# Six-axis plasma cutting robot arm

**Who it is for**
- Small fabrication shops and training workshops that order from our catalogue and install the arm themselves.
- They cut plate by hand today and want repeatable shapes and bevels.

**What it must do**
- Carry 6 kg at the tool face, with its centre of gravity up to 100 mm ahead and 60 mm to the side.
- Reach 1,422 mm from the vertical turning axis to the wrist centre.
- Cut with the torch upright anywhere on a field 1,000 mm wide and 750 mm deep. The field starts 450 mm from the turning axis, on a table 700 mm high.
- Cut 45° bevels at the middle of the field.
- Turn at least ±150° on its foot.
- Move its three body joints at 180°/s or more and its wrist joints at 360°/s or more.
- Return to a point within ±0.2 mm.
- Hold still when power fails. Know its position afterwards, even if the backup supply has been renewed.

**Limits**
- Stand on the floor: 950 × 750 mm.
- Mass: 260 kg in all, 150 kg as mounted on a customer's own stand.
- The last 400 mm before the wrist centre: at most 150 mm wide, torch lead apart.
- Workshop at 0 to 45 °C, with conductive metal dust.
- Overrun of the body joints stopped mechanically (ISO 10218-1).
- Moving cables: five years of single-shift use.

**What it must fit**
- A 100 A machine torch with a 35 mm barrel. Its 22 mm lead may pull with 100 N.
- Tool face to ISO 9409-1-40-4-M6.
- Customers' own stands: four M16 bolts on a 260 mm square.
- A separate control cabinet: 200 V three-phase, 1,500 W.
- Two 6 bar air lines and eight 24 V wires, brought to the elbow for the customer's devices.

**Volume**
- 500 a year. Processes and suppliers are open.

# The design

## What the table and the torch ask for

The torch tip stands 200 mm ahead of the tool face, and the face 95 mm ahead of the wrist centre. Over a 700 mm table the wrist centre is therefore 995 mm above the floor. The far corner of the field lies √(1,200² + 500²) = 1,300 mm from the turning axis, the near edge 450 mm.

The 6 kg load sits √(195² + 60²) = 204 mm from the bend axis, which gives 12 N·m. About 1 N·m is added for the wrist's own weight.

## Sharing out the reach

The shoulder stands 150 mm ahead of the turning axis. The lower arm is 614 mm long. The forearm runs 155 mm up and 640 mm forward, or 658.5 mm straight. Together they reach 1,422 mm.

| Choice | Taken | Alternative, and why it loses |
|---|---|---|
| Links | 614 and 658.5 mm; the wrist folds to 232 mm from the shoulder | 800 and 472 mm: 395 mm at the same fold, while the near edge needs 325, or 392 with the offset torch turned inward |
| Stand | 420 mm pedestal, shoulder at 870 mm; 1,416 mm of reach over the table | Arm on the floor: 1,300 mm, which leaves nothing in hand at the far corner |
| Main reducers | Cycloidal, with their own main bearings | Planetary with 3 arcmin of play: 1.1 mm at 1,272 mm |
| Shoulder motor | 850 W | 450 W: 2.86 × 140 × 0.8 = 320 N·m, below the load |
| Wrist motors | Inside the forearm, with belts | On the bend axis: a 76 mm motor outside the reducer makes the fork over 230 mm wide |

## Six drives against their loads

I estimate the links with their drives at 20 kg (lower arm), 20 kg (elbow), 8 kg (forearm) and 2 kg (wrist). Stretched level, the shoulder carries (20 × 0.31 + 20 × 0.70 + 8 × 1.07 + 2 × 1.30 + 6 × 1.47) × 9.81 ≈ 395 N·m.

| Joint | Steady load, N·m | Drive, rated / peak, N·m | Speed, °/s |
|---|---|---|---|
| Waist | none | 275 / 860 | 220 |
| Shoulder | 395 | 412 / 1,029 | 200 |
| Elbow | 116 | 167 / 412 | 220 |
| Roll | 13 | 17.8 / 53 | 410 |
| Bend | 13 | 15 / 29 | 410 |
| Twist | 3.5 | 10 / 23 | 610 |

The waist accelerates about 50 kg·m² at full stretch: 860 / 50 = 17 rad/s², so top speed takes at least 0.22 s. The shoulder has only 4% in hand over estimated masses. Full speed is for short moves below full load; the main motors lose torque above 1,500 rpm.

With a lasting 100 N pull from the torch lead the shoulder needs 463 N·m, so its reducer must give way to one rated for at least 510, a tenth more because the masses are estimated; this may widen boss and hub. With the ratio kept the motor suffices, at 5.39 × 140 × 0.8 = 604 N·m, and its peak stays limited to 1,029.

Six M12 bolts on an 84 mm circle hold the shoulder reducer. At 50 kN each, friction carries 6 × 50 × 0.12 × 42 = 1,510 N·m.

## A forearm 130 mm wide

The roll motor lies on the forearm's axis behind the elbow casing, under a rear cover. It drives an 80:1 strain-wave reducer, and an 80 × 120 × 16 cross-roller bearing carries the forearm.

Two 100 W motors lie crosswise, 234 and 148.5 mm behind the wrist centre. One belt drives the bend reducer in the left cheek. The other drives a pair of mitre gears on the bend axis, which turn the motion toward the tool face. Bending therefore also turns the twist slightly, and the controller must correct for it.

The wrist body is aluminium and its large bearings are steel, so their seats are bored 0.07 mm small and the bearings are shrunk in.

## Stopping an arm that runs away

Waist, shoulder and elbow each meet a polyurethane buffer on a hollow steel pin, 20 mm outside and 11 inside. At the shoulder's peak torque the force is 1,029 / 0.106 = 9.7 kN. With a 25 mm lever and a section modulus of 714 mm³, the pin sees about 340 MPa, just under the yield of S355. That is deliberate: in a crash the pin should bend before the castings break, and is then renewed.

The pedestal is anchored. Its nearest edge is 275 mm from the axis, so weight resists about 228 × 9.81 × 0.275 = 615 N·m, less than the shoulder's peak.

## Cables through turning joints

A motor harness and a user harness run side by side in 16 mm sleeves. At the waist they roll in opposite loops in a ring-shaped well between radii of 74 and 137 mm. They then pass through the turret and the hollow lower arm to a junction box at the elbow. The wrist motors have their own loom, which rolls in a 116 mm chamber. PET film lines both rooms.

The air hoses bend on about 32 mm at the elbow. They are 6 mm thick, which at five diameters wants 30 mm; 8 mm hoses would want 40. The thinner hoses pass less air, and rubber tape packs their harness out to 18 mm in the waist's clips and to 16 mm in the saddles. The wrist loom bends on about 20 mm where 24 is wanted. Both bends are estimates. The loom's path must be widened to 24 mm, which may lengthen the roll chamber. With 2 mm in hand at the hoses and none at the loom, both bends must then be measured over the joints' full travel.

The torch lead stays outside, on a bracket above the elbow. With it fitted, the controller limits bend and twist.

Every motor has a brake and an absolute encoder. The backup board is to have two battery sockets, so that a fresh battery goes in before the old one comes out; the model wires one and doesn't show the other yet.

## What 500 a year suits

Sand casting fits this volume and these hollow shapes. It asks for draft, filleted inside corners and stock on milled faces.

| Pieces | Material | Process |
|---|---|---|
| Floor plate, 273 × 6 tube, top plate | S235 | Laser cut or sawn, welded |
| Base | Cast iron; it doesn't move, so its mass loads no joint | Sand cast, milled |
| Turret, lower arm, elbow casing, forearm, wrist body, rear and side covers | Aluminium A356 | Sand cast, milled |
| Twist housing, torch holder | 6061-T6 | Milled |
| Tray lid, tower and junction covers, thin plates, lead hood | DC01 | Laser cut; hood bent |
| Lifting lug | S355 | Laser cut, bent |
| Lead bracket, cable saddles | 6061-T6 | Laser cut |
| Roll, bend input and output shafts, bend housing, tool flange, torch post; the bearings' rings, cover, sleeves and nut | C45 | Turned |
| Pulleys, clip post, input cap, roll, pinion and gear housings | 6061-T6 | Turned |
| Input gears, mitre gears | 16MnCr5 | Turned, toothed, case-hardened |
| Stop pins | S355, left soft | Turned |
| Loop liners | PET | Laser cut, two of the three rolled |
| Gaskets; saddle bushes | NBR | Die cut; moulded |
| Battery board | FR4 | Etched, soldered |

Motors, reducers, bearings, belts, seals, connectors and the torch are bought. A V-ring closes the waist. Covers lie on rubber or liquid gasket.

## Putting it together and getting back in

The pedestal is welded first. Both long harnesses are clipped to base and turret before these are joined. The shoulder, lower arm and elbow follow. The wrist is built on a bench, set between the forearm's cheeks and closed from both sides. Shims set its preload and gear mesh.

Each belt is reached by removing its side cover, and the battery through a small plate. The torch holder returns to a shoulder and a key. Renewing a long harness or the waist's stop pin means taking the robot off its stand and unbolting the turret from below, which keeps the waist loops enclosed. This stays open: the buyer has yet to say whether small shops can do it; if not, the drum needs a service opening for the harnesses, and the turret's disc a gap through which the pin, which stands outside the drum, can be drawn.

## Verdict on each target

| Target | Verdict |
|---|---|
| 6 kg at the stated offset | Not shown, even without pull from the torch lead: 395 of 412 N·m rests on estimated masses, so the links must be weighed and the stronger reducer fitted; 100 N at the elbow adds about 68 N·m, which the shoulder bears only for short moments |
| Reach 1,422 mm | Met: 150 + 614 + 658.5 = 1,422.5 mm |
| Cutting field | Met by joint travel, with the torch lead's clearance to the shoulder at the near edge to be tested: the corner needs 1,300 of 1,416 mm; the near edge needs 74° of 83° elbow fold |
| 45° bevel at mid-field | Met by joint travel; the torch lead's path to be tested |
| ±150° turn | Met: ±170° |
| Joint speeds | Met for short moves below full load: 200°/s and 410°/s at the slowest; open with 6 kg at full stretch, where 180°/s leaves the shoulder 850 / 3.14 × 0.8 = 216 N·m of lasting torque. Its peak at that speed must be worked out, or a stronger motor fitted |
| ±0.2 mm return | To be tested |
| Hold and position memory | Memory by battery-backed encoders, to be tested through a battery change; the shoulder's brake must hold 395 / 140 = 2.8 N·m, or 3.3 with the lead's pull, and its rating is still to be checked |
| Stand 950 × 750 mm | Met: 840 × 640 |
| 260 kg; 150 kg without stand | Met on estimated masses: 228 and 132; the 18 kg left must cover the thicker upright and larger reducer |
| 150 mm width | Met: 130 |
| Temperature and dust | To be tested |
| Mechanical stops | To be tested at full speed and load |
| Cable life | Missed: elbow hoses and wrist loom are the weak spots, and the loom bends too tightly; both to be tested once the loom's path is widened |
| Torch and lead | Met in the 35 mm clamp and in the lead bracket, about 24 MPa at 100 N, or 72 with a notch factor of 3, against an endurance of some 97; the lead's clip to be tested; missed as a lasting pull with 6 kg at full stretch, where the shoulder would need 463 of its rated 412 N·m |
| Tool face, M16 pattern | Met: four M6 on a 40 mm circle, 50 mm spigot; four 18 mm holes on a 260 mm square |
| 200 V, 1,500 W | To be tested; motor ratings add up to 2,050 W, so the controller must cap what they draw together |
| Air lines and wires at the elbow | Met in number: two 6 × 4 mm hoses, eight 0.25 mm² wires; the hose maker must confirm 6 bar at 45 °C |

Two more weak spots are in the turret. The stress at the root of its upright is estimated near 60 MPa at the shoulder's peak, about the endurance limit of the cast alloy. A crack there would drop the arm, so the root must be thickened by as much as a fatigue calculation with the usual safety factor for castings asks; this adds mass. The thick shoulder boss also leaves little feeding margin, so the first castings are X-rayed.

## Upright too thin, shoulder too weak, loom bent too tightly

The model that follows still has the old upright, shoulder reducer and loom path. All three hold up its release: the upright because the arm could fall, the others because lead pull and cable life fall short of the brief.

design.py (build123d, millimetres) builds the pieces and their assembly, and ends with product, the parts list, where each made piece names the folder of its shop programs. Its other words: bodies: what moves as one, the first standing still; joins: how the copies of a body hold; joints: a tree, each at 0 in the pose drawn; couples: gears, screws, belts and cables; order: each copy with the way it comes from, and how far; show: about six seconds of the product at work; stands: false if it is held, hung or bolted down; mounted: what a wall, door or bench holds; yearly: how many are made in a year; spec: the ratings, loads, sizes and flows of such a product; drives: what moves each axis; tools: tool points with their payload; harnesses: wires and cables with their ends, holds and runs, cut to length. Part 1 of 5:

FILE: design.py
"""Six-axis plasma cutting arm, 6 kg payload and 1422 reach, on a welded pedestal."""
import math
from collections import namedtuple
from functools import cache

from build123d import *


# Links. In each link x points forward, y to the robot's left and z up, with the lower arm upright and the forearm level.
SHOULDER_X, SHOULDER_Z = 150, 450
ARM_LENGTH = 614
ROLL_Z = 155
WRIST_X = 640
FLANGE_X = 95

POSE = {"waist": -22, "shoulder": 28, "elbow": 22, "roll": 12, "bend": 40, "twist": -40}
RANGE = {"waist": (-170, 170), "shoulder": (-90, 155), "elbow": (-160, 83), "roll": (-180, 180), "bend": (-135, 135), "twist": (-360, 360)}
SPEED = {"waist": 220, "shoulder": 200, "elbow": 220, "roll": 410, "bend": 410, "twist": 610}

# Shop practice
DRAFT = 1.5
LEAD_IN, GLAND_LEAD, GLAND_ANGLE = 0.5, 1.5, 30  # a bore that takes an O-ring has the longer lead-in
EDGE_BREAK = 0.4  # the chamfer on cut edges that a hand meets
FIT = 0.04  # a pilot's clearance, off the spigot; bores are gauged to H7 and spigots to h6 of the size given
SLIP = 0.02  # the clearance of bearing rings that slide, and of the strain-wave sets' pilots
KEY_PRESS, TAIL_PRESS, PIN_PRESS = 0.02, 0.02, 0.02
# Carriers and flexsplines are centred by their pilots, so their dowels are diamond pins, which only set the angle: the land as a part of the diameter, the flanks' angle
DIAMOND_LAND, DIAMOND_FLANK = 0.25, 30
# The wrist's bearing seats are bored to H6 this far under their rings, and the casting is warmed to 100 C to take them. The loosest pair is still tight at 65 C;
# the tightest closes the raceway by 0.035, which the C4 bearings (0.038 to 0.061) have to spare
WRIST_SHRINK = 0.07
NIP = 0.1  # what clamps a cross-roller ring stays this far off its own seat
PITCH = {3: 0.5, 4: 0.7, 5: 0.8, 6: 1, 8: 1.25, 10: 1.5, 12: 1.75, 16: 2}
TAP_DRILL = {3: 2.5, 4: 3.3, 5: 4.2, 6: 5, 8: 6.8, 10: 8.5, 12: 10.2, 16: 14}
CLEAR = {3: 3.4, 4: 4.5, 5: 5.5, 6: 6.6, 8: 9, 10: 11, 12: 13.5, 16: 18}
CAP_HEAD = {3: (5.5, 2.5), 4: (7, 3), 5: (8.5, 4), 6: (10, 5), 8: (13, 6), 10: (16, 8), 12: (18, 10), 16: (24, 14)}  # ISO 4762: head, key

# Pedestal
FLOOR_L, FLOOR_W, FLOOR_T, FLOOR_SHIFT = 840, 640, 15, -45
ANCHOR_INSET, ANCHOR_L = 45, 100
PEDESTAL_H, PEDESTAL_TOP, TOP_T = 420, 335, 20
TUBE_D, TUBE_WALL = 273, 6

# Base
FOOT, FOOT_T, FOOT_BOLTS = 300, 20, 260
FOOT_DOWELS, FOOT_PIN = [(-100, -132), (100, 132)], (132, -102)
DATUM_Y, DATUM_W = 153, 62
DRUM_R, DRUM_BORE_R, DRUM_H, DRUM_FLOOR = 148, 137, 174, 14
BOX_BACK, BOX_FRONT, BOX_W, BOX_H, BOX_NECK, BOX_BEVEL = -237, -147.5, 294, 140, 216, 20
BOX_WALL, BOX_ROOF, BOX_WINDOW = -165, 126, 95  # inside
COLUMN_R, COLUMN_TOP, COLUMN_ROOF = 74, 121, 97  # carries the waist reducer
WAIST_STOP, WAIST_STOP_Z = (-164, 0), 149
DRAIN_Z, DRAIN_D, DRAIN_L = 76, 10, 190  # the pipe that brings the waist's grease outlet to the connector plate

# Turret
DISC_R, DISC_Z, DISC_TOP, DISC_STEP_R = 172, 176, 195, 150
SKIRT_R, SKIRT_Z, SKIRT_FILLET = 98, 162, 5
DOG_R, DOG_W, DOG_Z, DOG_HOLES_R = 148, 23, SKIRT_Z, 160
WAIST_MOTOR_Z, MOTOR_PAD_X, MOTOR_PAD_Y, PLINTH_TOP = 220, 66.5, 83, 216
WAIST_MOTOR_TURN = -10  # so that a straight driver passes the shoulder boss on both sides
BOSS_R, BOSS_RIGHT, SHOULDER_MOTOR_Y = 101, -49, 27
TRAY_R, TRAY_FRONT, TRAY_BOTTOM, TRAY_FLOOR, TRAY_TOP = 223, -86, 184, 195, 262
TOWER_BACK, TOWER_FACE = -106, -178
TOWER_EXIT, TOWER_SLOPE = (50, 305), 54
EAR_TIP = 178
SHOULDER_STOP_R, SHOULDER_STOP_ANGLES = 107, (219, 256)

# Lower arm: rows of z, half width, half width of the flat, outer y, inner y
ARM_PARTING, ARM_WALL = -108, 8
ARM_ROWS = [(-15, 54, 48, -113, -100), (20, 58, 46, -126, -70), (60, 61, 42, -158, -58), (100, 62, 38, -183, -62), (150, 60, 38, -189, -84), (220, 59, 38, -189, -96),
            (400, 59, 38, -189, -96), (450, 59, 38, -186, -95), (500, 60, 44, -160, -88), (550, 60, 52, -129, -83), (610, 57, 52, -116, -85)]
HUB_R, HUB_IN, HUB_OUT = 88, -52, -118
EYE_R, EYE_IN, EYE_OUT, EYE_FLOOR = 63, -81, -121, -104
EYE_RECESS, EYE_BOSS_D, EYE_BOSS_Y, EYE_TAB_R = 94, 30, -114, 72
MOUTH_LOW, MOUTH_HIGH = 158, 446
SADDLE_PAD_Y, ARM_SADDLES = -179, (174, 428)

# Elbow casing
RING_R, RING_RIGHT, ELBOW_MOTOR_Y = 82, -41, 17
CASING_BACK, CASING_NOSE, CASING_W, CASING_H, NOSE_R = 50, 200, 136, 126, 70
CHAMBER_BACK, CHAMBER_FRONT, CHAMBER_R = 64, 176, 58  # room for the roll loop
JUNCTION_FACE, JUNCTION_ENTRY = -165, (106, 127)
PAD_TOP, PADS_X = 230, (66, 148)
ELBOW_STOP_R, ELBOW_STOP_ANGLE, ELBOW_STOP_Y = 95, 51.5, -76
REAR_COVER_L, REAR_COVER_STEP, REAR_COVER_WALL = 132, 100, 4

# Forearm and wrist
FOREARM_BACK, FOREARM_FLANGE_T, FOREARM_FLANGE_R = 210, 18, 69
NECK_R, NECK_BORE, RIB_R, RIB_T = 28, 40, 46, 19
BODY_BACK, BODY_TIP, BODY_R, BODY_SIDE = 327, 692, 48, 51
FORK_ROOT, FORK_NOSE, FORK_GAP, CHEEK_IN = 532, 556, 43, 35
CHEEK_BORE, CHEEK_SEAT = 68, 43.5
TIE_HORN, TIE_HORN_X, TIE_HORN_Y = 7, 350, -24  # the wrist loom is tied to this cast finger where it leaves the neck
COVER_H, COVER_WALL, COVER_TOP_R, COVER_SCREW_SEAT = 14, 3.5, 32, 4
WRIST_R, WRIST_SIDE, WRIST_NOSE, WRIST_H = 44, 34, 56.5, 82

# Cycloidal reducers, measured from the carrier's face toward the motor
Cycloid = namedtuple("Cycloid", "d spigot carrier flange circle bolt carrier_circle carrier_bolt module crank_teeth grams")
WAIST = Cycloid(190, 160, 130, (20, 44), 175, 8, 84, 12, 1.25, 36, 9300)
SHOULDER = Cycloid(159, 130, 112, (21, 41), 145, 6, 84, 12, 1, 42, 6300)
ELBOW = Cycloid(145, 124, 100, (20, 38), 135, 6, 68, 10, 1, 36, 4700)
CARRIER_DOWEL, CARRIER_DOWEL_AT = (8, 20), {WAIST: (42, 0), SHOULDER: (0, 26), ELBOW: (0, 34)}
CYCLOID_L, CYCLOID_PINS, INPUT_TEETH, GEAR_SHIFT, BACKLASH = 65, 40, 12, 0.3, 0.06
MOTOR_GAP = 38  # motor face to carrier face
FACE_O_RING, PILOT_O_RING_Z = 32, 3

# Servomotors with brake and absolute encoder: frame, spigot, its height, bolt circle, shaft, its length, lengths of stator, brake and encoder
Servo = namedtuple("Servo", "frame spigot spigot_h circle shaft shaft_l lengths grams")
SERVO_450 = Servo(130, 110, 6, 145, 19, 25, (72, 28, 50), 5800)
SERVO_850 = Servo(130, 110, 6, 145, 19, 25, (92, 28, 50), 7500)
SERVO_100 = Servo(60, 50, 2.5, 70, 8, 19, (40, 20, 16), 700)
SHAFT_COLLAR_D, SHAFT_COLLAR_L = 12, 12  # the shoulder behind the keyed end of its shaft
MAIN_MOTOR_SEAL, ROLL_MOTOR_SEAL = (SERVO_450.shaft, 35, 7), (SHAFT_COLLAR_D, 22, 5)  # DIN 3760 form A, in the spigot of each motor whose shaft stands in grease

# Strain-wave gear sets, measured from the rigid ring's face toward the motor
Wave = namedtuple("Wave", "d ring_t circle cup length boss boss_circle pilot grams")
WAVE_20 = Wave(70, 7, 62, 50, 27, 30, 22, 10, 240)
WAVE_17 = Wave(60, 5, 54, 43, 12.5, 35, 26, 18, 100)
WAVE_BOSS_T, BOSS_DOWEL, BOSS_DOWEL_HEAD = 2, (4, 8), 2.5

# Roll unit, stations along the forearm
ROLL_MOTOR_X, ROLL_WAVE_X, ROLL_FLOOR_X = 14, 26, 54
ROLL_SEAL, TAIL_BEARING, TAIL_BEARING_X = (30, 45, 7), (30, 42, 7), 65
ROLL_BEARING, ROLL_BEARING_X = (80, 120, 16), 182
ROLL_PILOT, ROLL_RECESS, ROLL_CABLE_R = 76, 58, 22.3

# Wrist drives
BELT_PITCH, BELT_W, BEND_BELT, TWIST_BELT, PULLEY_TEETH = 4.5, 6, 558, 387, 20
PULLEY_Y, PULLEY_W, PULLEY_FLANGE = 51.5, 8.5, 1
PULLEY_NOSE, PULLEY_WASHER = 1.5, (4.3, 12, 1)  # ISO 7093
SMALL_KEY, SMALL_KEY_L, SMALL_KEY_FLOOR, SMALL_KEYWAY_TO = 2, 6, 2.8, 5  # DIN 6885 for an 8 mm shaft
WRIST_MOTOR_Y, MOTOR_PLATE_T, MOTOR_SLOT_Z = 38, 4, 36.5
BEND_BEARING, PINION_BEARING, SMALL_BEARING = (60, 78, 10), (55, 72, 9), (8, 16, 4)
GEAR_BEARING, TWIST_BEARING, PULLEY_BEARING, PILOT_BEARING = (15, 28, 7), (35, 60, 10), (8, 19, 6), (7, 14, 5)
BEND_WAVE_Y, TWIST_WAVE_X, GENERATOR_SEAT, SLEEVE_L = 41, 54, 4.4, 7
SHIM = 0.5  # nominal; picked from 0.2 to 0.8 in steps of 0.05 to set the wrist's preload, the flexspline's length and the mitre gears' mesh
BEVEL_MODULE, BEVEL_TEETH, BEVEL_FRONT = 1.5, 16, 8.2
SHAFT_FLAT = 3.55  # from the axis of the 8 mm shafts
GEAR_HOUSING_X, GEAR_HOUSING_D, GEAR_BEARING_X, TWIST_BEARING_X = 18, 34, 20, 70

# Torch and its holder, in the flange's frame
POST_D, POST_FOOT = 28, 9
POST_SEAT, POST_KEY_L, POST_KEY_FLOOR = 20, 20, 6.5  # DIN 6885 key 6 x 6, tight (P9) in the post
HOLDER_Z, HOLDER_T, HOLDER_W, SLIT = 36, 30, 50, 2
TORCH_OFFSET = 72
TORCH_D, TORCH_TOP, TORCH_CAP, TORCH_TIP = 35, -12, 150, 200

# Harness hardware and sheet
GUARD_D, SADDLE_T, SADDLE_SCREWS = 16, 10, 52  # two harnesses run side by side, each in its sleeve
SADDLE_W, SADDLE_H = 62, 27
NOTCH_R, NOTCH_DEPTH, SADDLE_INSET = 23, 26, 20
BUSH_WALL, BUSH_SQUEEZE, BUSH_HEAD, BUSH_LIP, BUSH_FLARE_R = 2.5, 0.4, 12, 1.5, 42  # rubber lines each saddle; its head plugs the notch and leads the loop out in a curve
LINER_T, LINER_GLUE = 1, 0.05  # slide film between the rolling loops and the raw casting
GASKET_T, GASKET_FITTED = 1, 0.8
V_RING_SEAT, V_RING_H, V_RING_W = 281, 6.5, 6  # V-ring VL 275, drawn as it is stretched on from its free bore of 247 and fitted 8 wide: the waist's dust seal
TRUNK_D, WRIST_LOOM_D, TORCH_LEAD_D = 18, 10, 22
WAIST_LOOPS, WAIST_LOOP_TURNS = (575, 560), (45, -49)  # the user's and the motors' loop from clip to clip, and the angles where their U's begin: these roll nose to nose and stay apart
SHEET, PANEL_T = 3, 4

# Hard stops of waist, shoulder and elbow: a hollow pin of ductile steel in a deep socket, with a polyurethane buffer that meets a flat face. They hold the drives' peak torque.
# At waist and shoulder the socket's mouth is relieved. In a crash at full speed and load (355 and 215 J) the pin bends there, at 400 to 600 N m, which keeps the force
# on dog and socket under what the castings bear
STOP_D, STOP_H, STOP_CORE, STOP_BORE, STOP_SCREW, STOP_PAST = 32, 25, 20, 11, 6, 2
STOP_DEPTH, STOP_RELIEF, STOP_SWAY, STOP_THREAD = 55, 10, 6, 10
GREASE_THREAD = 6
WASHERS = {4: (4.3, 9, 0.8), 5: (5.3, 10, 1), 6: (6.4, 12, 1.6), 10: (10.5, 20, 2), 12: (13, 24, 2.5), 16: (17, 30, 3)}  # ISO 7089: bore, diameter, thickness


# ---------------------------------------------------------------- sketching and feature helpers

WAYS = {"+X": (1, 0, 0), "-X": (-1, 0, 0), "+Y": (0, 1, 0), "-Y": (0, -1, 0), "+Z": (0, 0, 1), "-Z": (0, 0, -1)}

# Holes enter the face that looks toward `out` at `level`; points are the other two coordinates.
# kind: drill (through), blind (ends in the drill's point), ream, tap (blind), thread (tapped through), pocket (flat floor), seat (a fit, with a lead-in) or gland (a seat for an O-ring).
Holes = namedtuple("Holes", "out level points d depth kind", defaults=["drill"])
# A milled flat: all within the outline is taken off, from `stock` above the level down to it.
Flat = namedtuple("Flat", "out level outline stock")
# A broken edge round the face at `level`. One circle of negative radius is the mouth of a recess; `arc` is the part of a circle that is cut.
Rim = namedtuple("Rim", "out level outline arc", defaults=[(0, 360)])
CENTRE = [(0, 0)]


def polar(r, angle, centre=(0, 0)):
    return centre[0] + r * math.cos(math.radians(angle)), centre[1] + r * math.sin(math.radians(angle))


def bolt_circle(d, count, first=0, centre=(0, 0), spread=(0,)):
    return [polar(d / 2, first + 360 * k / count + s, centre) for k in range(count) for s in spread]


def corners_of(u, v, centre=(0, 0)):
    return [(centre[0] + a * u, centre[1] + b * v) for a, b in ((1, 1), (-1, 1), (-1, -1), (1, -1))]


def spot(out, level, u=0, v=0):
    return Vector({"X": (level, u, v), "Y": (u, level, v), "Z": (u, v, level)}[out[-1]])


def facing(out, level, u=0, v=0):
    return Plane(spot(out, level, u, v), x_dir=(0, 1, 0) if out[1] == "X" else (1, 0, 0), z_dir=WAYS[out]).location


def handed(out):
    """-1 on the work planes whose second coordinate runs against the piece's."""
    return -1 if out in ("-X", "+Y", "-Z") else 1


def rounded(corners, r=0):
    """An outline is a chain of circles (u, v, radius), anticlockwise, joined by tangents; hollow corners are negative. This one rounds a polygon."""
    chain = []
    for k, corner in enumerate(corners):
        here, radius = Vector(corner[:2]), corner[2] if len(corner) > 2 else r
        a, b = ((Vector(corners[i % len(corners)][:2]) - here).normalized() for i in (k - 1, k + 1))
        centre = here + (a + b).normalized() * (radius / math.sin(math.radians(a.get_angle(b)) / 2))
        chain.append((centre.X, centre.Y, math.copysign(radius, b.cross(a).Z)))
    return chain


def rect(u0, u1, v0, v1, r):
    return rounded([(u0, v0), (u1, v0), (u1, v1), (u0, v1)], r)


def slot(a, b, r):
    return [(*a, r), (*b, r)]


def offset(outline, by):
    return [(u, v, r + by) for u, v, r in outline]


def inset(corners, wall):
    """The polygon that lies a wall's thickness inside the given one."""
    moved = rounded([c[:2] for c in corners], wall)
    return [(u, v, *(radius - wall for radius in c[2:])) if r > 0 else (2 * c[0] - u, 2 * c[1] - v) for c, (u, v, r) in zip(corners, moved)]


def arcs_of(outline):
    """Each circle of an outline with the angles of its normal where the outline meets and leaves it."""
    normals = []
    for (u, v, r), (u1, v1, r1) in zip(outline, outline[1:] + outline[:1]):
        normals.append(math.degrees(math.atan2(v1 - v, u1 - u) - math.acos((r - r1) / math.hypot(u1 - u, v1 - v))))
    return [((u, v), r, normals[k - 1], normals[k - 1] + (normals[k] - normals[k - 1]) % math.copysign(360, r)) for k, (u, v, r) in enumerate(outline)]


def sketch_of(out, outline):
    """The outline as a face on the work plane that looks toward `out`."""
    flip = handed(out)
    arcs = [[(p[0], flip * p[1]) for p in (polar(r, a, c) for a in (a0, (a0 + a1) / 2, a1))] for c, r, a0, a1 in arcs_of(outline)]
    arcs = [arc[::flip] for arc in arcs[::flip]]
    with BuildSketch() as sketch:
        with BuildLine():
            for arc, following in zip(arcs, arcs[1:] + arcs[:1]):
                ThreePointArc(*arc)
                Line(arc[2], following[0])
        make_face()
    face = sketch.face()
    return face if face.normal_at().Z > 0 else -face


def prism(out, level, outline, height, draft=0, edge=0, near=0):
    """An extrusion from `level` toward `out`, with draft; `edge` rounds its far end, and `near` the other."""
    with BuildPart() as part:
        extrude(sketch_of(out, outline), height, dir=(0, 0, 1), taper=draft)
        for k, radius in ((-1, edge), (0, near)):
            if radius:
                fillet(part.faces().sort_by(Axis.Z)[k].edges(), radius)
    return facing(out, level) * part.part


def cored(out, level, outline, height, edge=4):
    """A block of a sand core: an extrusion with both ends rounded, which leaves fillets in the casting."""
    return prism(out, level, outline, height, edge=edge, near=edge)


def parted(axis, outline, low, high, edge=0):
    """An extrusion with draft to both sides of the parting plane at 0."""
    return prism("+" + axis, 0, outline, high, DRAFT, edge) + prism("-" + axis, 0, outline, -low, DRAFT, edge)


def turned(profile, at=Location()):
    """A revolve of (radius, z) points; a third number rounds that corner."""
    with BuildPart() as part:
        with BuildSketch(Plane.XZ) as sketch:
            Polygon(*[point[:2] for point in profile], align=None)
            for r, z, radius in (point for point in profile if len(point) > 2):
                fillet(sketch.vertices().sort_by_distance((r, z))[0], radius)
        revolve(axis=Axis.Z)
    return at * part.part


def row_at(rows, z):
    """The row that begins with z, on curves that pass through the rows and never overshoot them."""
    rates = [[(q - p) / (b[0] - a[0]) for p, q in zip(a, b)] for a, b in zip(rows, rows[1:])]
    slopes = [rates[0], *([2 * p * q / (p + q) if p * q > 0 else 0 for p, q in zip(a, b)] for a, b in zip(rates, rates[1:])), rates[-1]]
    k = max(i for i, row in enumerate(rows[:-1]) if row[0] <= z)
    h = rows[k + 1][0] - rows[k][0]
    t = (z - rows[k][0]) / h
    return [(1 + 2 * t) * (1 - t) ** 2 * a + t * (1 - t) ** 2 * h * p + t * t * (3 - 2 * t) * b + t * t * (t - 1) * h * q
            for a, b, p, q in zip(rows[k], rows[k + 1], slopes[k], slopes[k + 1])]


def ring(bore, d, z0, z1, at=Location()):
    return turned([(bore / 2, z0), (d / 2, z0), (d / 2, z1), (bore / 2, z1)], at)


def steps(outside, inside=(), start=0, chamfer=0.3):
    """A turned profile from lists of (diameter, z where it ends), with every outer corner chamfered."""
    def side(stages):
        zs = [start] + [z for _, z in stages]
        return [(d / 2, z) for k, (d, _) in enumerate(stages) for z in zs[k:k + 2]]
    points = [Vector(p) for p in side(outside) + side(inside or [(0, outside[-1][1])])[::-1]]
    profile = []
    for k, p in enumerate(points):
        a, b = points[k - 1] - p, points[(k + 1) % len(points)] - p
        eased = p.X > 0 and b.cross(a).Z > 0 and min(a.length, b.length) > 2.4 * chamfer
        profile += [p + a.normalized() * chamfer, p + b.normalized() * chamfer] if eased else [p]
    return [(round(p.X, 3), round(p.Y, 3)) for p in profile]


def seal_lead(profile, d, end, length=2.5):
    """The profile with a 20 degree lead-in for a lip seal, in place of the chamfer between diameter d and the face at `end`."""
    def eased(r, z):
        return (round(d / 2 - length * math.tan(math.radians(20)), 3), z) if z == end else (r, end + math.copysign(length, z - end))
    return [eased(*p) if math.dist(p, (d / 2, end)) < 1 else p for p in profile]


def rim_cutter(out, level, outline, arc):
    """A 45 degree band that runs out past the face and past the wall."""
    b = EDGE_BREAK
    if len(outline) > 1:
        foot = level - 2 * b * sum(WAYS[out])
        return prism(out, foot, offset(outline, 2 * b), 3 * b) - prism(out, foot, offset(outline, b), 3 * b, 45)
    u, v, r = outline[0]
    with BuildPart() as band:
        with BuildSketch(Plane.XZ):
            Polygon((abs(r - 2 * b), b), (abs(r + b), -2 * b), (abs(r + b), b), align=None)
        revolve(axis=Axis.Z, revolution_arc=arc[1] - arc[0])
    return facing(out, level, u, v) * Rot(0, 0, min(handed(out) * angle for angle in arc)) * band.part


def cutters(feature):
    """The solids that a milled flat, a broken edge or a pattern of holes takes away."""
    if isinstance(feature, Flat):
        return [prism(*feature)]
    if isinstance(feature, Rim):
        return [rim_cutter(*feature)]
    r, depth = feature.d / 2, feature.depth
    wall = [(r + LEAD_IN, 0), (r, -LEAD_IN)] if feature.kind in ("seat", "ream") else [(r, 0)]
    if feature.kind == "gland":
        wall = [(r + GLAND_LEAD * math.tan(math.radians(GLAND_ANGLE)), 0), (r, -GLAND_LEAD)]
    wall += [(r, -depth)]
    if feature.kind == "blind":
        depth += 0.3 * feature.d
    if feature.kind == "tap":
        r, depth = TAP_DRILL[feature.d] / 2, depth + 2 * PITCH[feature.d]
        wall += [(r, -feature.depth), (r, -depth)]
        depth += r * math.tan(math.radians(20))
    tool = turned([(0, 0), *wall, (0, -depth)])
    return [place * tool for place in places(feature)]


def grease_way(name, out, level, point, length, kind="drill"):
    """A drilled way into a reducer's grease room, with its mouth tapped."""
    return {f"{name} way": Holes(out, level, [point], TAP_DRILL[GREASE_THREAD], length, kind), name: Holes(out, level, [point], GREASE_THREAD, 9, "tap")}


def match_mark(out, level, point):
    """A jig-drilled dot. The two dots of a joint line up at its zero, which finds the motor's turn; the encoder gives the rest."""
    return Holes(out, level, [point], 2.5, 1.5, "blind")


def places(holes, lift=0):
    return [facing(holes.out, holes.level, *p) * Pos(0, 0, lift) for p in holes.points]


def blend(shape, r, mode=Mode.ADD):
    """Combines the shape with the piece that is being built, and fillets the edges where they meet."""
    add(shape, mode=mode)
    fillet(edges(Select.NEW), r)


def machine(features):
    """Cuts the features from the piece that is being built."""
    add([tool for feature in features.values() for tool in cutters(feature)], mode=Mode.SUBTRACT)


# ---------------------------------------------------------------- bolt patterns that two pieces share

SHOULDER_AT, ELBOW_AT, ROLL_AT, WRIST_AT = (SHOULDER_X, SHOULDER_Z), (0, ARM_LENGTH), (0, ROLL_Z), (WRIST_X, 0)
WAIST_GEAR_Z = WAIST_MOTOR_Z - MOTOR_GAP
SHOULDER_GEAR_Y = SHOULDER_MOTOR_Y - MOTOR_GAP
ELBOW_GEAR_Y = ELBOW_MOTOR_Y - MOTOR_GAP
BEND_MOTOR_X = WRIST_X - (BEND_BELT - PULLEY_TEETH * BELT_PITCH) / 2
TWIST_MOTOR_X = WRIST_X - (TWIST_BELT - PULLEY_TEETH * BELT_PITCH) / 2


def case_bolts(unit, centre=(0, 0)):
    if unit is SHOULDER:
        return bolt_circle(unit.circle, 4, 0, centre, (-19.5, -6.5, 6.5, 19.5))
    return bolt_circle(unit.circle, 16, 180 / 16, centre)


def carrier_bolts(unit, centre=(0, 0)):
    return bolt_circle(unit.carrier_circle, 2, 0 if unit is ELBOW else 90, centre, (-36, 0, 36))


def carrier_dowel(unit, out, level, centre=(0, 0)):
    u, v = CARRIER_DOWEL_AT[unit]
    return Holes(out, level, [(centre[0] + u, centre[1] + v)], CARRIER_DOWEL[0], CARRIER_DOWEL[1] / 2, "seat")


def motor_bolts(servo, centre=(0, 0), turn=0):
    return bolt_circle(servo.circle, 4, 45 + turn, centre)


def wave_bolts(unit):
    return bolt_circle(unit.circle, 8, 22.5)


def boss_bolts(unit):
    return bolt_circle(unit.boss_circle, 6)


def boss_dowels(unit, out, level):
    return Holes(out, level, bolt_circle(unit.boss_circle, 2, 90), BOSS_DOWEL[0], BOSS_DOWEL[1] - BOSS_DOWEL_HEAD, "seat")


def stop_relief(out, level, centre, *angles):
    """Room for a stop pin to bend toward each of these angles"""
    ends = [polar(STOP_SWAY, angle, centre) for angle in angles] + [centre]
    return Flat(out, level - sum(WAYS[out]) * STOP_RELIEF, slot(*ends[:2], STOP_CORE / 2 + 1), STOP_RELIEF)


def saddle_bolts(centre, angle):
    return bolt_circle(SADDLE_SCREWS, 2, angle + 90, centre)


def saddle_ledge(face, centre, angle):
    """A cast ledge inside a hood"""
    return prism("-Y", face + 35, slot(*bolt_circle(SADDLE_W, 2, angle + 90, centre), 14), 17)


def saddle_nest(face, centre, angle):
    """The saddle lies open in this groove of the ledge until the harness is in and the cover closes it"""
    return Flat("-Y", face + SADDLE_H, slot(*bolt_circle(SADDLE_W - 2, 2, angle + 90, centre), SADDLE_T / 2 + 0.5), SADDLE_H)


def harness_notch(face, centre, angle):
    """From the saddle at that centre out through the hood's wall."""
    return Flat("-Y", face + NOTCH_DEPTH, slot(centre, polar(SADDLE_INSET + 6, angle, centre), NOTCH_R), NOTCH_DEPTH)


FOREARM_BOLTS, FOREARM_DOWEL = bolt_circle(78, 4, 45, spread=(-10, 10)), [(0, 34)]  # on hardened washers and milled seats, tightened to 10 N m (10 kN)
CHEEK_CIRCLE, ROLL_RING_CIRCLE, ROLL_HOUSING_CIRCLE, GEAR_HOUSING_CIRCLE = 76.5, 130, 85, 44
TWIST_HOUSING_BOLTS = corners_of(28.5, 35)
DRUM_CLIP_ANGLES, DISC_CLIP_ANGLES = (135, -135), (125, -125)
# Each earth point is a cast pad, spot faced and left bare; on it lie a toothed washer and the ring lug, under the stud's captive plain washer and conical spring washer
EARTH_STUDS, ARM_EARTH = [(-216, 20), (-216, -60)], (22, 532)  # two on the floor of the connector box, one in the arm's upper mouth
EARTH_PAD_D, EARTH_PAD_H, EARTH_STOCK, EARTH_STUD_L, LUG_SHEET = 14, 1.5, 2, 12, 0.8
TOOTH_WASHER, SPRING_WASHER = (5.3, 10, 0.6), (5.3, 11, 1.2)  # DIN 6798 A and DIN 6908, as they lie when tight
REAR_COVER_SCREWS = (57, 53)
PANEL_SCREWS = corners_of(137, 45, (0, BOX_H / 2)) + corners_of(45, 63, (0, BOX_H / 2))


def earth_pads(out, wall, points):
    r, high = EARTH_PAD_D / 2, EARTH_PAD_H + EARTH_STOCK
    return [turned([(0, -1), (r + 4, -1), (r + 0.5, EARTH_PAD_H - 0.3), (r, high), (0, high)], facing(out, wall, *p)) for p in points]


def earth_seats(out, wall, points):
    return Holes(out, wall + sum(WAYS[out]) * (EARTH_PAD_H + EARTH_STOCK), points, EARTH_PAD_D + 4, EARTH_STOCK, "pocket")


# ---------------------------------------------------------------- base: grey iron
# Inside corners of all castings and of their cores are filleted, R3 and more

BOX_MOUTH = rect(-130, 130, DRUM_FLOOR, BOX_ROOF, 8)
BASE_CUTS = {
    "foot": Flat("-Z", 0, rect(-260, 170, -170, 170, 10), 4),
    "column roof": Holes("-Z", COLUMN_ROOF - 5, carrier_bolts(WAIST), 20, 5, "pocket"),
    "drum rim": Flat("+Z", DRUM_H, rect(-160, 160, -160, 160, 10), 4),
    "column top": Holes("+Z", COLUMN_TOP + 4, CENTRE, 2 * COLUMN_R + 6, 4, "pocket"),
    "carrier pilot": Holes("+Z", COLUMN_TOP, CENTRE, WAIST.carrier, COLUMN_TOP - WAIST_GEAR_Z + CYCLOID_L, "seat"),
    "carrier bolts": Holes("+Z", WAIST_GEAR_Z - CYCLOID_L, carrier_bolts(WAIST), CLEAR[12], 21),
    "carrier dowel": carrier_dowel(WAIST, "+Z", WAIST_GEAR_Z - CYCLOID_L),
    "stop relief": stop_relief("+Z", WAIST_STOP_Z, WAIST_STOP, 90, -90),
    "stop socket": Holes("+Z", WAIST_STOP_Z - STOP_RELIEF, [WAIST_STOP], STOP_CORE, STOP_DEPTH - STOP_RELIEF, "seat"),
    "stop screw": Holes("+Z", WAIST_STOP_Z - STOP_DEPTH, [WAIST_STOP], STOP_SCREW, STOP_THREAD, "thread"),
    "tooling holes": Holes("-Z", COLUMN_ROOF - 3, corners_of(40, 18), CLEAR[6], 30),
    "foot bolts": Holes("-Z", 0, corners_of(FOOT_BOLTS / 2, FOOT_BOLTS / 2), CLEAR[16], FOOT_T),
    "dowels": Holes("-Z", 0, FOOT_DOWELS, 16, FOOT_T, "ream"),
    "pin": Holes("-Z", 0, [FOOT_PIN], 12, FOOT_T, "ream"),
    "clip": Holes("-Z", 0, [polar(100, a) for a in DRUM_CLIP_ANGLES], 5, DRUM_FLOOR, "thread"),
    "earth seats": earth_seats("+Z", DRUM_FLOOR, EARTH_STUDS),
    "earth studs": Holes("-Z", 0, EARTH_STUDS, 5, DRUM_FLOOR + EARTH_PAD_H + EARTH_STOCK, "thread"),
    "panel face": Flat("-X", BOX_BACK, rect(-165, 165, -15, 155, 10), 5),
    "panel screws": Holes("-X", BOX_BACK, PANEL_SCREWS, 5, 10, "tap"),
    "grease well": Holes("+Z", WAIST_GEAR_Z - CYCLOID_L, CENTRE, 16, WAIST_GEAR_Z - CYCLOID_L - DRAIN_Z + 5, "pocket"),
    "drain way": Holes("-X", -COLUMN_R - 1.5, [(0, DRAIN_Z)], DRAIN_D - 1, COLUMN_R - 4),  # between the two groups of carrier bolts
    "drain": Holes("-X", -COLUMN_R - 1.5, [(0, DRAIN_Z)], DRAIN_D, 12, "tap"),  # M10 x 1
    "waist mark": match_mark("+X", DRUM_R - 3, (0, DOG_Z - 5)),
}
SEAL_REBATE = (V_RING_SEAT, 2 * DRUM_R, DRUM_H - V_RING_W, DRUM_H)  # a milled ring: bore, diameter, from, to


@cache
def base_skin():
    half = [(-80, BOX_NECK / 2), (BOX_FRONT, BOX_NECK / 2), (BOX_FRONT, BOX_W / 2 - BOX_BEVEL), (BOX_FRONT - BOX_BEVEL, BOX_W / 2), (BOX_BACK - 4.5, BOX_W / 2)]
    with BuildPart() as body:
        add(turned([(0, -3), (DRUM_R + 0.5, -3), (DRUM_R - 2, BOX_H + 2, 3), (DRUM_R - 3, BOX_H + 4.5, 6), (DRUM_R - 3.7, DRUM_H + 3), (0, DRUM_H + 3)]))
        blend(prism("+Z", -3, rounded(half + [(x, -y) for x, y in half[::-1]], 6), BOX_H + 3, 1.1, 2), 4)  # connector box
        blend(prism("+Z", BOX_H - 5, rect(-192, -130, -23, 23, 8), WAIST_STOP_Z - BOX_H + 5, DRAFT, 2), 3)  # boss of the waist stop
    with BuildPart() as part:
        add(ring(0, 2 * FOOT, -3, FOOT_T))
        blend(body.part, 3)
        add(prism("+Z", -3, rect(-FOOT / 2, FOOT / 2, -FOOT / 2, FOOT / 2, 14), FOOT_T + 8, DRAFT), mode=Mode.INTERSECT)  # the foot
        add(body.part)
        add(prism("+Z", -3, rect(-DATUM_W / 2, DATUM_W / 2, -DATUM_Y, DATUM_Y, 3), FOOT_T + 3, DRAFT))  # pads to set the robot against
    return part.part


@cache
def base_room():
    """The ring-shaped cable well and the inside of the connector box"""
    with BuildPart() as part:
        add(turned([(COLUMN_R + 3, DRUM_FLOOR, 6), (DRUM_BORE_R, DRUM_FLOOR, 5), (DRUM_BORE_R, DRUM_H + 8), (0, DRUM_H + 8), (0, COLUMN_TOP + 3), (COLUMN_R, COLUMN_TOP + 3)]))
        add(prism("+X", BOX_BACK - 10, BOX_MOUTH, BOX_WALL - BOX_BACK + 10, edge=4))
        add(prism("+X", BOX_BACK, rect(-BOX_WINDOW, BOX_WINDOW, DRUM_FLOOR, BOX_ROOF, 8), 150))
        low = WAIST_STOP_Z - STOP_DEPTH - STOP_THREAD
        add(turned([(0, low), (19, low, 5), (21, BOX_ROOF + 0.1, 4), (26, BOX_ROOF + 0.1), (0, BOX_H)], Pos(*WAIST_STOP)), mode=Mode.SUBTRACT)  # round the stop's socket
        add(earth_pads("+Z", DRUM_FLOOR, EARTH_STUDS), mode=Mode.SUBTRACT)
    return part.part


def base_casting():
    with BuildPart() as hollow:  # of the column, with a rib round the grease well and its drain
        add(ring(0, 4 * COLUMN_R, -3, COLUMN_ROOF - 3))
        blend(prism("-Z", COLUMN_ROOF, [(0, 0, 15), (-28, 19, -10), (-90, 0, 9), (-28, -19, -10)], COLUMN_ROOF - DRAIN_Z + 12, DRAFT, 6), 3, Mode.SUBTRACT)
        add(turned([(0, -3), (66, -3), (62, COLUMN_ROOF - 3, 6), (0, COLUMN_ROOF - 3)]), mode=Mode.INTERSECT)
    return base_skin() - hollow.part


def make_base():
    with BuildPart() as part:
        add(base_casting())
        add(base_room(), mode=Mode.SUBTRACT)
        machine(BASE_CUTS)
        add(ring(*SEAL_REBATE), mode=Mode.SUBTRACT)
    return part.part


# ---------------------------------------------------------------- turret: cast aluminium

SHOULDER_STOPS = [polar(SHOULDER_STOP_R, a, SHOULDER_AT) for a in SHOULDER_STOP_ANGLES]
UPRIGHT = [(86, 184, 10), (142, 184, 10), (182, 222, -30), (*SHOULDER_AT, BOSS_R), (42, 409.5, -14), (*SHOULDER_STOPS[0], 20), (56, 342, -20)]
# Lifting ears, right and left, by their side: rows of y, back, front at the bottom and at the top, top. Their roots go down to the disc and widen the upright's foot
EARS = {-1: [(40, 80, 147, 172, 290), (72, 81, 143, 158, 280), (120, 82.5, 134, 137, 260), (EAR_TIP, 84, 130, 131, 251)],
        1: [(20, 80, 148, 208, 360), (62, 81.2, 146, 178, 312), (104, 82.4, 140, 149, 268), (EAR_TIP, 84.5, 130, 131, 251)]}
EAR_BOTTOM, EAR_FOOT, EAR_FOOT_ANGLE = 229, 80, 28
PLINTH = rect(-MOTOR_PAD_X - 7, 120, -MOTOR_PAD_Y - 11, MOTOR_PAD_Y + 11, 46)  # spreads the upright's moment over the reducer
TRAY = [(TRAY_FRONT, -179), (TRAY_FRONT, 150), (-133, 150), (-135, 92), polar(TRAY_R, 156), (-TRAY_R - 14, 0, 205), polar(TRAY_R, 204), (-156, -106), (-154, -153)]
TOWER = [(-105, 186), (37, 186), (83, 283), (19, 330), (-35, 294), (-71, 256), (-105, 256)]
LID_SCREWS = [inset(TRAY, wall)[k] for k, wall in ((2, 9.5), (4, 8.5), (6, 8), (8, 8.5))] + [(8 - TRAY_R, 0), (-96, 140), (-96, -100)]
LUG_SCREWS, LUG_STEM, LUG_LEDGE = [(-100, -12), (-100, 30)], (-26, 44), 22
TOWER_SCREWS = [inset(TOWER, 8.5)[k] for k in (1, 4)] + [(-72, 194.5), (-72, 247.5)]
TOWER_SADDLE = polar(-SADDLE_INSET, TOWER_SLOPE, TOWER_EXIT)
HAND_HOLE = rect(-134, -113, 203, 243, 5)  # behind the side plate, to lead the harness round the corner
FRONT_WINDOW, REAR_WINDOW = rect(-25, 15, 212, 243, 11), rect(-25, 11, 278, 314, 11)
SENSOR_AT, SENSOR_ANGLE, SENSOR_SEAT_Y = (109, 287), -15, BOSS_RIGHT + 2
DISC_CLIP_SCREWS = [polar(106, a) for a in DISC_CLIP_ANGLES]
TRAY_SIDE = Plane((*TRAY[-1], 0), x_dir=Vector(TRAY[0]) - Vector(TRAY[-1]), z_dir=(Vector(TRAY[0]) - Vector(TRAY[-1])).cross(Vector(0, 0, 1))).location
SIDE_PLATE_SCREWS = Holes("+Z", 0, [(12, 192), (12, 238)], 5, 7, "tap")
# The lower thread ends in the tray's floor; the upper one goes through its wall
SIDE_PLATE_CUTS = {"lower screw": SIDE_PLATE_SCREWS._replace(points=SIDE_PLATE_SCREWS.points[:1]), "upper screw": Holes("+Z", 0, SIDE_PLATE_SCREWS.points[1:], 5, 10, "thread")}
WAIST_MOTOR_BOLTS, WAIST_MOTOR_THREAD = motor_bolts(SERVO_450, turn=WAIST_MOTOR_TURN), 18

TURRET_CUTS = {
    "skirt": Holes("-Z", SKIRT_Z - 6, CENTRE, 2 * SKIRT_R + 14, 6, "pocket"),
    "dog": Flat("-Z", DOG_Z, slot((DOG_R, 0), (DISC_R, 0), DOG_W - 4), 4),
    "disc edge": Rim("-Z", DISC_Z, [(0, 0, DISC_R)], (7, 353)),  # stops short of the dog
    "waist case pilot": Holes("-Z", SKIRT_Z, CENTRE, WAIST.spigot, 23, "gland"),
    "waist motor face": Flat("+Z", WAIST_MOTOR_Z, rect(-MOTOR_PAD_X - 3, MOTOR_PAD_X + 3, -MOTOR_PAD_Y - 2.5, MOTOR_PAD_Y + 2.5, 50), 8),
    "waist motor pilot": Holes("+Z", WAIST_MOTOR_Z, CENTRE, SERVO_450.spigot, WAIST_MOTOR_Z - SKIRT_Z - 23, "gland"),
    "waist case bolts": Holes("-Z", SKIRT_Z, case_bolts(WAIST), 8, 18, "tap"),
    # The waist motor's threads are cut from below, with its pilot; they open into the grease room, so their bolts take thread sealant
    "waist motor bolt ways": Holes("-Z", SKIRT_Z + 23, WAIST_MOTOR_BOLTS, CLEAR[8], WAIST_MOTOR_Z - SKIRT_Z - 23 - WAIST_MOTOR_THREAD, "pocket"),
    "waist motor bolts": Holes("-Z", WAIST_MOTOR_Z - WAIST_MOTOR_THREAD, WAIST_MOTOR_BOLTS, 8, WAIST_MOTOR_THREAD, "thread"),
    "dog holes": Holes("-Z", DISC_Z, [polar(DOG_HOLES_R, a) for a in (-60, -45, -30, *range(30, 106, 15))], 10, 21, "thread"),  # for further dogs that shorten the waist's travel
    "clip seats": Holes("-Z", DISC_Z - 4, DISC_CLIP_SCREWS, 15, 4, "pocket"),
    "clip": Holes("-Z", DISC_Z, DISC_CLIP_SCREWS, 5, 10, "tap"),
    "hub recess": Holes("-Y", BOSS_RIGHT, [SHOULDER_AT], 184, 8, "pocket"),
    "case recess": Holes("-Y", BOSS_RIGHT + 8, [SHOULDER_AT], 166, 24, "pocket"),
    "carrier pilot": Holes("-Y", SHOULDER_GEAR_Y - 6, [SHOULDER_AT], SHOULDER.carrier, 6, "gland"),
    "carrier dowel": carrier_dowel(SHOULDER, "-Y", SHOULDER_GEAR_Y, SHOULDER_AT),
    "rear stop relief": stop_relief("-Y", BOSS_RIGHT, SHOULDER_STOPS[0], SHOULDER_STOP_ANGLES[0] + 90),
    "front stop relief": stop_relief("-Y", BOSS_RIGHT, SHOULDER_STOPS[1], SHOULDER_STOP_ANGLES[1] - 90),
    "stop sockets": Holes("-Y", BOSS_RIGHT + STOP_RELIEF, SHOULDER_STOPS, STOP_CORE, STOP_DEPTH - STOP_RELIEF, "seat"),
    "stop screws": Holes("-Y", BOSS_RIGHT + STOP_DEPTH, SHOULDER_STOPS, STOP_SCREW, STOP_THREAD + 2, "tap"),
    "sensor screws": Holes("-Y", SENSOR_SEAT_Y, bolt_circle(12, 2, SENSOR_ANGLE, SENSOR_AT), 6, 10, "thread"),
    "tower face": Flat("-Y", TOWER_FACE, rect(-115, 100, 170, 345, 10), 4),
    "harness notch": harness_notch(TOWER_FACE, TOWER_SADDLE, TOWER_SLOPE),
    "saddle nest": saddle_nest(TOWER_FACE, TOWER_SADDLE, TOWER_SLOPE),
    "tower screws": Holes("-Y", TOWER_FACE, TOWER_SCREWS, 5, 9, "tap"),
    "shoulder motor face": Holes("+Y", SHOULDER_MOTOR_Y + 2, [SHOULDER_AT], 170, 2, "pocket"),
    "shoulder motor pilot": Holes("+Y", SHOULDER_MOTOR_Y, [SHOULDER_AT], SERVO_850.spigot, 24, "gland"),
    "shoulder motor bolts": Holes("+Y", SHOULDER_MOTOR_Y, motor_bolts(SERVO_850, SHOULDER_AT), 8, 16, "tap"),
    "gear way": Holes("+Y", SHOULDER_MOTOR_Y - 24, [SHOULDER_AT], 36, 15, "pocket"),
    "carrier bolts": Holes("+Y", SHOULDER_MOTOR_Y - 24, carrier_bolts(SHOULDER, SHOULDER_AT), CLEAR[SHOULDER.carrier_bolt], 14),
    "tray rim": Flat("+Z", TRAY_TOP, rect(-240, -74, -195, 165, 10), 9),
    "tray edge": Rim("+Z", TRAY_TOP, rounded(TRAY, 10)),
    "lid screws": Holes("+Z", TRAY_TOP, LID_SCREWS, 5, 8, "tap"),
    "lug screws": Holes("+Z", TRAY_TOP, LUG_SCREWS, 10, LUG_LEDGE, "thread"),
    **grease_way("waist grease inlet", "+Z", WAIST_MOTOR_Z, polar(76, WAIST_MOTOR_TURN - 90), 36),  # upright beside the motor
    **grease_way("shoulder grease outlet", "+Z", SHOULDER_Z + BOSS_R, (SHOULDER_X, 14), 47),
    "waist mark": match_mark("+X", DISC_R - 1, (0, DOG_Z + 5)),
    "shoulder mark": match_mark("+X", SHOULDER_X + BOSS_R - 1, (BOSS_RIGHT + 7, SHOULDER_Z)),
}
DISC_UNDERSIDE = [(2 * SKIRT_R, 2 * DOG_R, SKIRT_Z - 1, DISC_Z), (2 * DOG_R - 20, 2 * DISC_R + 6, DOG_Z - 1, DISC_Z)]  # milled rings that spare the dog: bore, diameter, from, to


def lifting_ear(side):
    rows, tip = EARS[side], side * EAR_TIP
    stations = [row_at(rows, rows[0][0] + (EAR_TIP - rows[0][0]) * k / 9) for k in range(10)]
    under = Pos(113, side * EAR_FOOT, EAR_BOTTOM) * Rot(side * DRAFT, 0, -side * EAR_FOOT_ANGLE)
    with BuildPart() as part:
        loft([facing("-Y", side * y) * sketch_of("-Y", rounded([(back, 150), (toe, 150), (toe, EAR_BOTTOM + 1, 30), (front, top), (back, top)], 6)) for y, back, toe, front, top in stations])
        add(under * prism("+X", -120, rect(*sorted((0, tip)), -100, 0, 12), 240), mode=Mode.SUBTRACT)
        fillet([edge for edge in part.edges(Select.NEW) if abs(edge.center().Y - tip) > 0.1 and edge.center().Z > DISC_Z], 6)
    return part.part


def turret_upright():
    with BuildPart() as part:
        add(prism("+Y", BOSS_RIGHT, rect(0, 300, 100, 600, 10), SHOULDER_MOTOR_Y + 2 - BOSS_RIGHT))
        for side in EARS:
            blend(lifting_ear(side), 10)
        blend(parted("Y", UPRIGHT, -EAR_TIP - 7, EAR_TIP + 7), 4, Mode.INTERSECT)
        blend(parted("Y", rect(SHOULDER_X - 30, SHOULDER_X - 6, SHOULDER_Z + 90, SHOULDER_Z + BOSS_R + 24, 3), -32, 6, 2), 4)  # pad for a limit switch
    return part.part

@cache
def turret_skin():
    tower = prism("-Y", TOWER_BACK, rounded(TOWER, 8), TOWER_BACK - TOWER_FACE + 3, DRAFT, near=5)
    with BuildPart() as way:  # the corner between tower and cable tray, then both of them
        add(prism("-Y", 0, rect(-120, TRAY_FRONT - 0.5, 150, 300, 6), 200, DRAFT))
        blend(tower, 5)
        add(prism("+X", TRAY_FRONT - 9, rect(-170, -95, 190, TRAY_TOP, 1), 15), mode=Mode.INTERSECT)
        add([tower, prism("+Z", 170, rounded(TRAY, 10), 110) & parted("Y", rect(-240, TRAY_FRONT - 0.5, TRAY_BOTTOM - 2, TRAY_TOP + 8, 6), -185, 160)])
    with BuildPart() as part:
        disc = turned([(0, 165), (DISC_R, 165), (DISC_R, DISC_TOP - 0.3, 7), (DISC_STEP_R + 3, DISC_TOP + 0.8, 14), (DISC_STEP_R - 4, DISC_TOP + 4.2, 8), (0, DISC_TOP + 12.5)], Rot(0, 0, 90))
        add(disc & parted("Y", rect(-200, 200, DISC_Z - 7, 240, 10), -180, 180))
        blend(prism("+Z", DISC_TOP, PLINTH, PLINTH_TOP - DISC_TOP, edge=4), 7)
        blend(turret_upright(), 6)
        blend(way.part, 4)
        blend(prism("+Z", PLINTH_TOP - 1, rect(-MOTOR_PAD_X, MOTOR_PAD_X, -MOTOR_PAD_Y, MOTOR_PAD_Y, 40), WAIST_MOTOR_Z + 5 - PLINTH_TOP, 15), 3)  # waist motor pad
        add(parted("Y", rect(DOG_R - 3, DISC_R - 1, DOG_Z - 3, DISC_Z + 4, 2), -DOG_W / 2 - 2, DOG_W / 2 + 2))  # the dog that meets the waist stop
        blend(ring(0, 2 * SKIRT_R + 6, 150, 180, Rot(0, 0, 90)) & parted("Y", rect(-120, 120, SKIRT_Z - 5, 200, 10), -110, 110), 5)
        add(turned([(0, -4), (81, -4), (79, 29, 5), (0, 29)], facing("+Y", BOSS_RIGHT, *SHOULDER_AT)), mode=Mode.SUBTRACT)
        add(turned([(0, 3), (52.5, 3), (51, -21, 5), (0, -21)], facing("+Y", SHOULDER_MOTOR_Y, *SHOULDER_AT)), mode=Mode.SUBTRACT)
        add(prism("-Y", SENSOR_SEAT_Y, slot(*bolt_circle(18, 2, SENSOR_ANGLE, SENSOR_AT), 11), 70, -DRAFT, near=3), mode=Mode.SUBTRACT)  # oval seat for a limit switch's bracket
    return part.part


@cache
def turret_rooms():
    """The cable way, the hollow of the upright with its two windows, and the waist bore."""
    with BuildPart() as way:
        add(cored("+Z", TRAY_FLOOR, rounded(inset(TRAY, 9), 6), 54))
        add(prism("+Z", 240, rounded(inset(TRAY, 14), 6), 35))
        add(cored("-Y", TOWER_BACK - 7, rounded(inset([(-125, 187), (37.5, 187), *TOWER[2:5], (-73, 254), (-125, 254)], 7), 6), 42))
        add(cored("-Y", TOWER_BACK - 20, rounded(inset(TOWER, 7.5), 6), 40))
        add(prism("-Y", TOWER_BACK - 20, rounded(inset(TOWER, 14), 6), 60))
        add(prism("+Z", 160, [(-113, 48, 17), (-121, 0, 18), (-113, -48, 17)], 40))
        add(prism("-Y", -140, HAND_HOLE, 36))
        add(prism("+Z", TRAY_TOP - LUG_LEDGE, rect(LUG_SCREWS[0][0] - 13, TRAY_FRONT + 6, *LUG_STEM, 6), 40), mode=Mode.SUBTRACT)  # ledge for the lifting lug
        add(saddle_ledge(TOWER_FACE, polar(5, TOWER_SLOPE, TOWER_SADDLE), TOWER_SLOPE), mode=Mode.SUBTRACT)
    with BuildPart() as hollow:  # its walls thicken toward the root, and it reaches into both ears
        add(prism("+X", 80, rounded([(-33, 211), (19, 211), (28, 243), (70, 243, 8), (66, 272), (18, 322), (-37, 322), (-37, 264, 8), (-72, 262, 8), (-72, 243, 8), (-38, 243)], 12), 120))
        blend(prism("+Y", -80, rounded([(98, 200), (128, 200), (128, 248, 30), (196, 335), (87, 335)], 10), 160), 3, Mode.INTERSECT)
        add(prism("+X", 120, FRONT_WINDOW, 50))
        add(prism("-X", 100, REAR_WINDOW, 30))
    return way.part, hollow.part, turned([(0, 150), (77, 150), (77, 182, 5), (52, 182), (52, 230), (0, 230)])


def make_turret():
    with BuildPart() as dog:
        with Locations((DISC_R, 0, DISC_Z)):
            Box(80, DOG_W, 60)
        add(ring(0, 2 * DOG_R, 0, TRAY_TOP), mode=Mode.SUBTRACT)
    with BuildPart() as part:
        add(turret_skin())
        for room in turret_rooms():
            add(room, mode=Mode.SUBTRACT)
        bore, d, low, high = DISC_UNDERSIDE[0]
        add(turned([(bore / 2, low), (d / 2, low), (d / 2, high), (bore / 2, high, SKIRT_FILLET)]), mode=Mode.SUBTRACT)
        add(ring(*DISC_UNDERSIDE[1]) - dog.part, mode=Mode.SUBTRACT)
        machine(TURRET_CUTS)
        add([TRAY_SIDE * hole for holes in SIDE_PLATE_CUTS.values() for hole in cutters(holes)], mode=Mode.SUBTRACT)
    return part.part


# ---------------------------------------------------------------- lower arm: cast aluminium

def stop_face(r, pin_angle):
    """Where a buffer at that radius and angle touches a radial face on its clockwise side: the radius, and the face's angle."""
    half = math.asin(STOP_D / 2 / r)
    return r * math.cos(half), pin_angle - math.degrees(half)


def stop_cradle(side):
    """The milled face of the shoulder's stop pad, parallel to the pin."""
    r, angle = stop_face(SHOULDER_STOP_R, SHOULDER_STOP_ANGLES[0] - 90 + RANGE["shoulder"][0] - STOP_PAST)
    ends = [polar(STOP_D / 2 + 1, angle + 90, polar(r + along, angle)) for along in (-1, 18)]
    return Flat("+Y", BOSS_RIGHT - STOP_H - 2, slot(*[(side * x, z) for z, x in ends], STOP_D / 2 + 1), STOP_H - 1)


def elbow_lug(side):
    """A radial face for the elbow's buffer, with its buttress."""
    r, angle = stop_face(ELBOW_STOP_R, ELBOW_STOP_ANGLE - RANGE["elbow"][1] - STOP_PAST)
    corners = [(*polar(r - 20, angle, ELBOW_AT), 4), (50, ARM_LENGTH - 128, 4), (*polar(r + 14, angle, ELBOW_AT), 8)]
    return rounded([(side * x, z, radius) for x, z, radius in corners][::side])


HUB_BOLT_SEAT, HUB_SEAT_D = -110, 13
ARM_CUTS = {
    "hub face": Holes("+Y", HUB_IN + 3, CENTRE, 2 * HUB_R + 8, 3, "pocket"),
    "case pilot": Holes("+Y", HUB_IN, CENTRE, SHOULDER.spigot, 28, "gland"),
    "case bolts": Holes("+Y", HUB_IN, case_bolts(SHOULDER), CLEAR[6], HUB_IN - HUB_BOLT_SEAT),
    "eye face": Holes("+Y", EYE_IN + 3, [ELBOW_AT], 2 * EYE_R + 8, 3, "pocket"),
    "carrier pilot": Holes("+Y", EYE_IN, [ELBOW_AT], ELBOW.carrier, EYE_IN - ELBOW_GEAR_Y + CYCLOID_L, "seat"),
    "carrier bolts": Holes("+Y", ELBOW_GEAR_Y - CYCLOID_L, carrier_bolts(ELBOW, ELBOW_AT), CLEAR[10], 19),
    "carrier dowel": carrier_dowel(ELBOW, "+Y", ELBOW_GEAR_Y - CYCLOID_L, ELBOW_AT)._replace(depth=ELBOW_GEAR_Y - CYCLOID_L - EYE_FLOOR, kind="ream"),
    "front stop face": stop_cradle(1),
    "rear stop face": stop_cradle(-1),
    "bolt seats": Holes("-Y", -172, case_bolts(SHOULDER), HUB_SEAT_D, HUB_BOLT_SEAT + 172, "pocket"),
    "eye recess": Holes("-Y", EYE_OUT - 6, [ELBOW_AT], EYE_RECESS, EYE_BOSS_Y - EYE_OUT + 6, "pocket"),
    "eye recess edge": Rim("-Y", EYE_OUT, [(*ELBOW_AT, -EYE_RECESS / 2)]),
    "eye boss edge": Rim("-Y", EYE_BOSS_Y, [(*ELBOW_AT, EYE_BOSS_D / 2)]),
    **{f"bolt seat edge {k + 1}": Rim("-Y", HUB_OUT, [(x, z, -HUB_SEAT_D / 2)]) for k, (x, z) in enumerate(case_bolts(SHOULDER)) if z < HUB_R / 2},  # those on the hub's open face
    "hub grease port": Holes("-Y", HUB_OUT, [(0, -35)], 10, 14, "thread"),
    "eye grease port": Holes("-Y", EYE_BOSS_Y, [ELBOW_AT], 10, ELBOW_GEAR_Y - CYCLOID_L - EYE_BOSS_Y, "thread"),
    "tooling hole": Holes("-Y", ARM_PARTING - 4, [(0, 532)], CLEAR[6], 30),
    "saddle screws": Holes("-Y", -190, [p for z in ARM_SADDLES for p in saddle_bolts((0, z), 90)], CLEAR[4], 11),
    "saddle screw seats": Holes("-Y", -190, [p for z in ARM_SADDLES for p in saddle_bolts((0, z), 90)], 8, 4, "pocket"),
    "earth seat": earth_seats("-Y", ARM_PARTING - 4, [ARM_EARTH]),
    "earth stud": Holes("-Y", ARM_PARTING - 4 - EARTH_PAD_H, [ARM_EARTH], 5, 10, "tap"),
    "shoulder mark": match_mark("+X", HUB_R - 1.2, (HUB_IN - 5, 0)),
    "elbow mark": match_mark("-X", -EYE_TAB_R + 0.4, (EYE_IN - 8, ARM_LENGTH)),
}
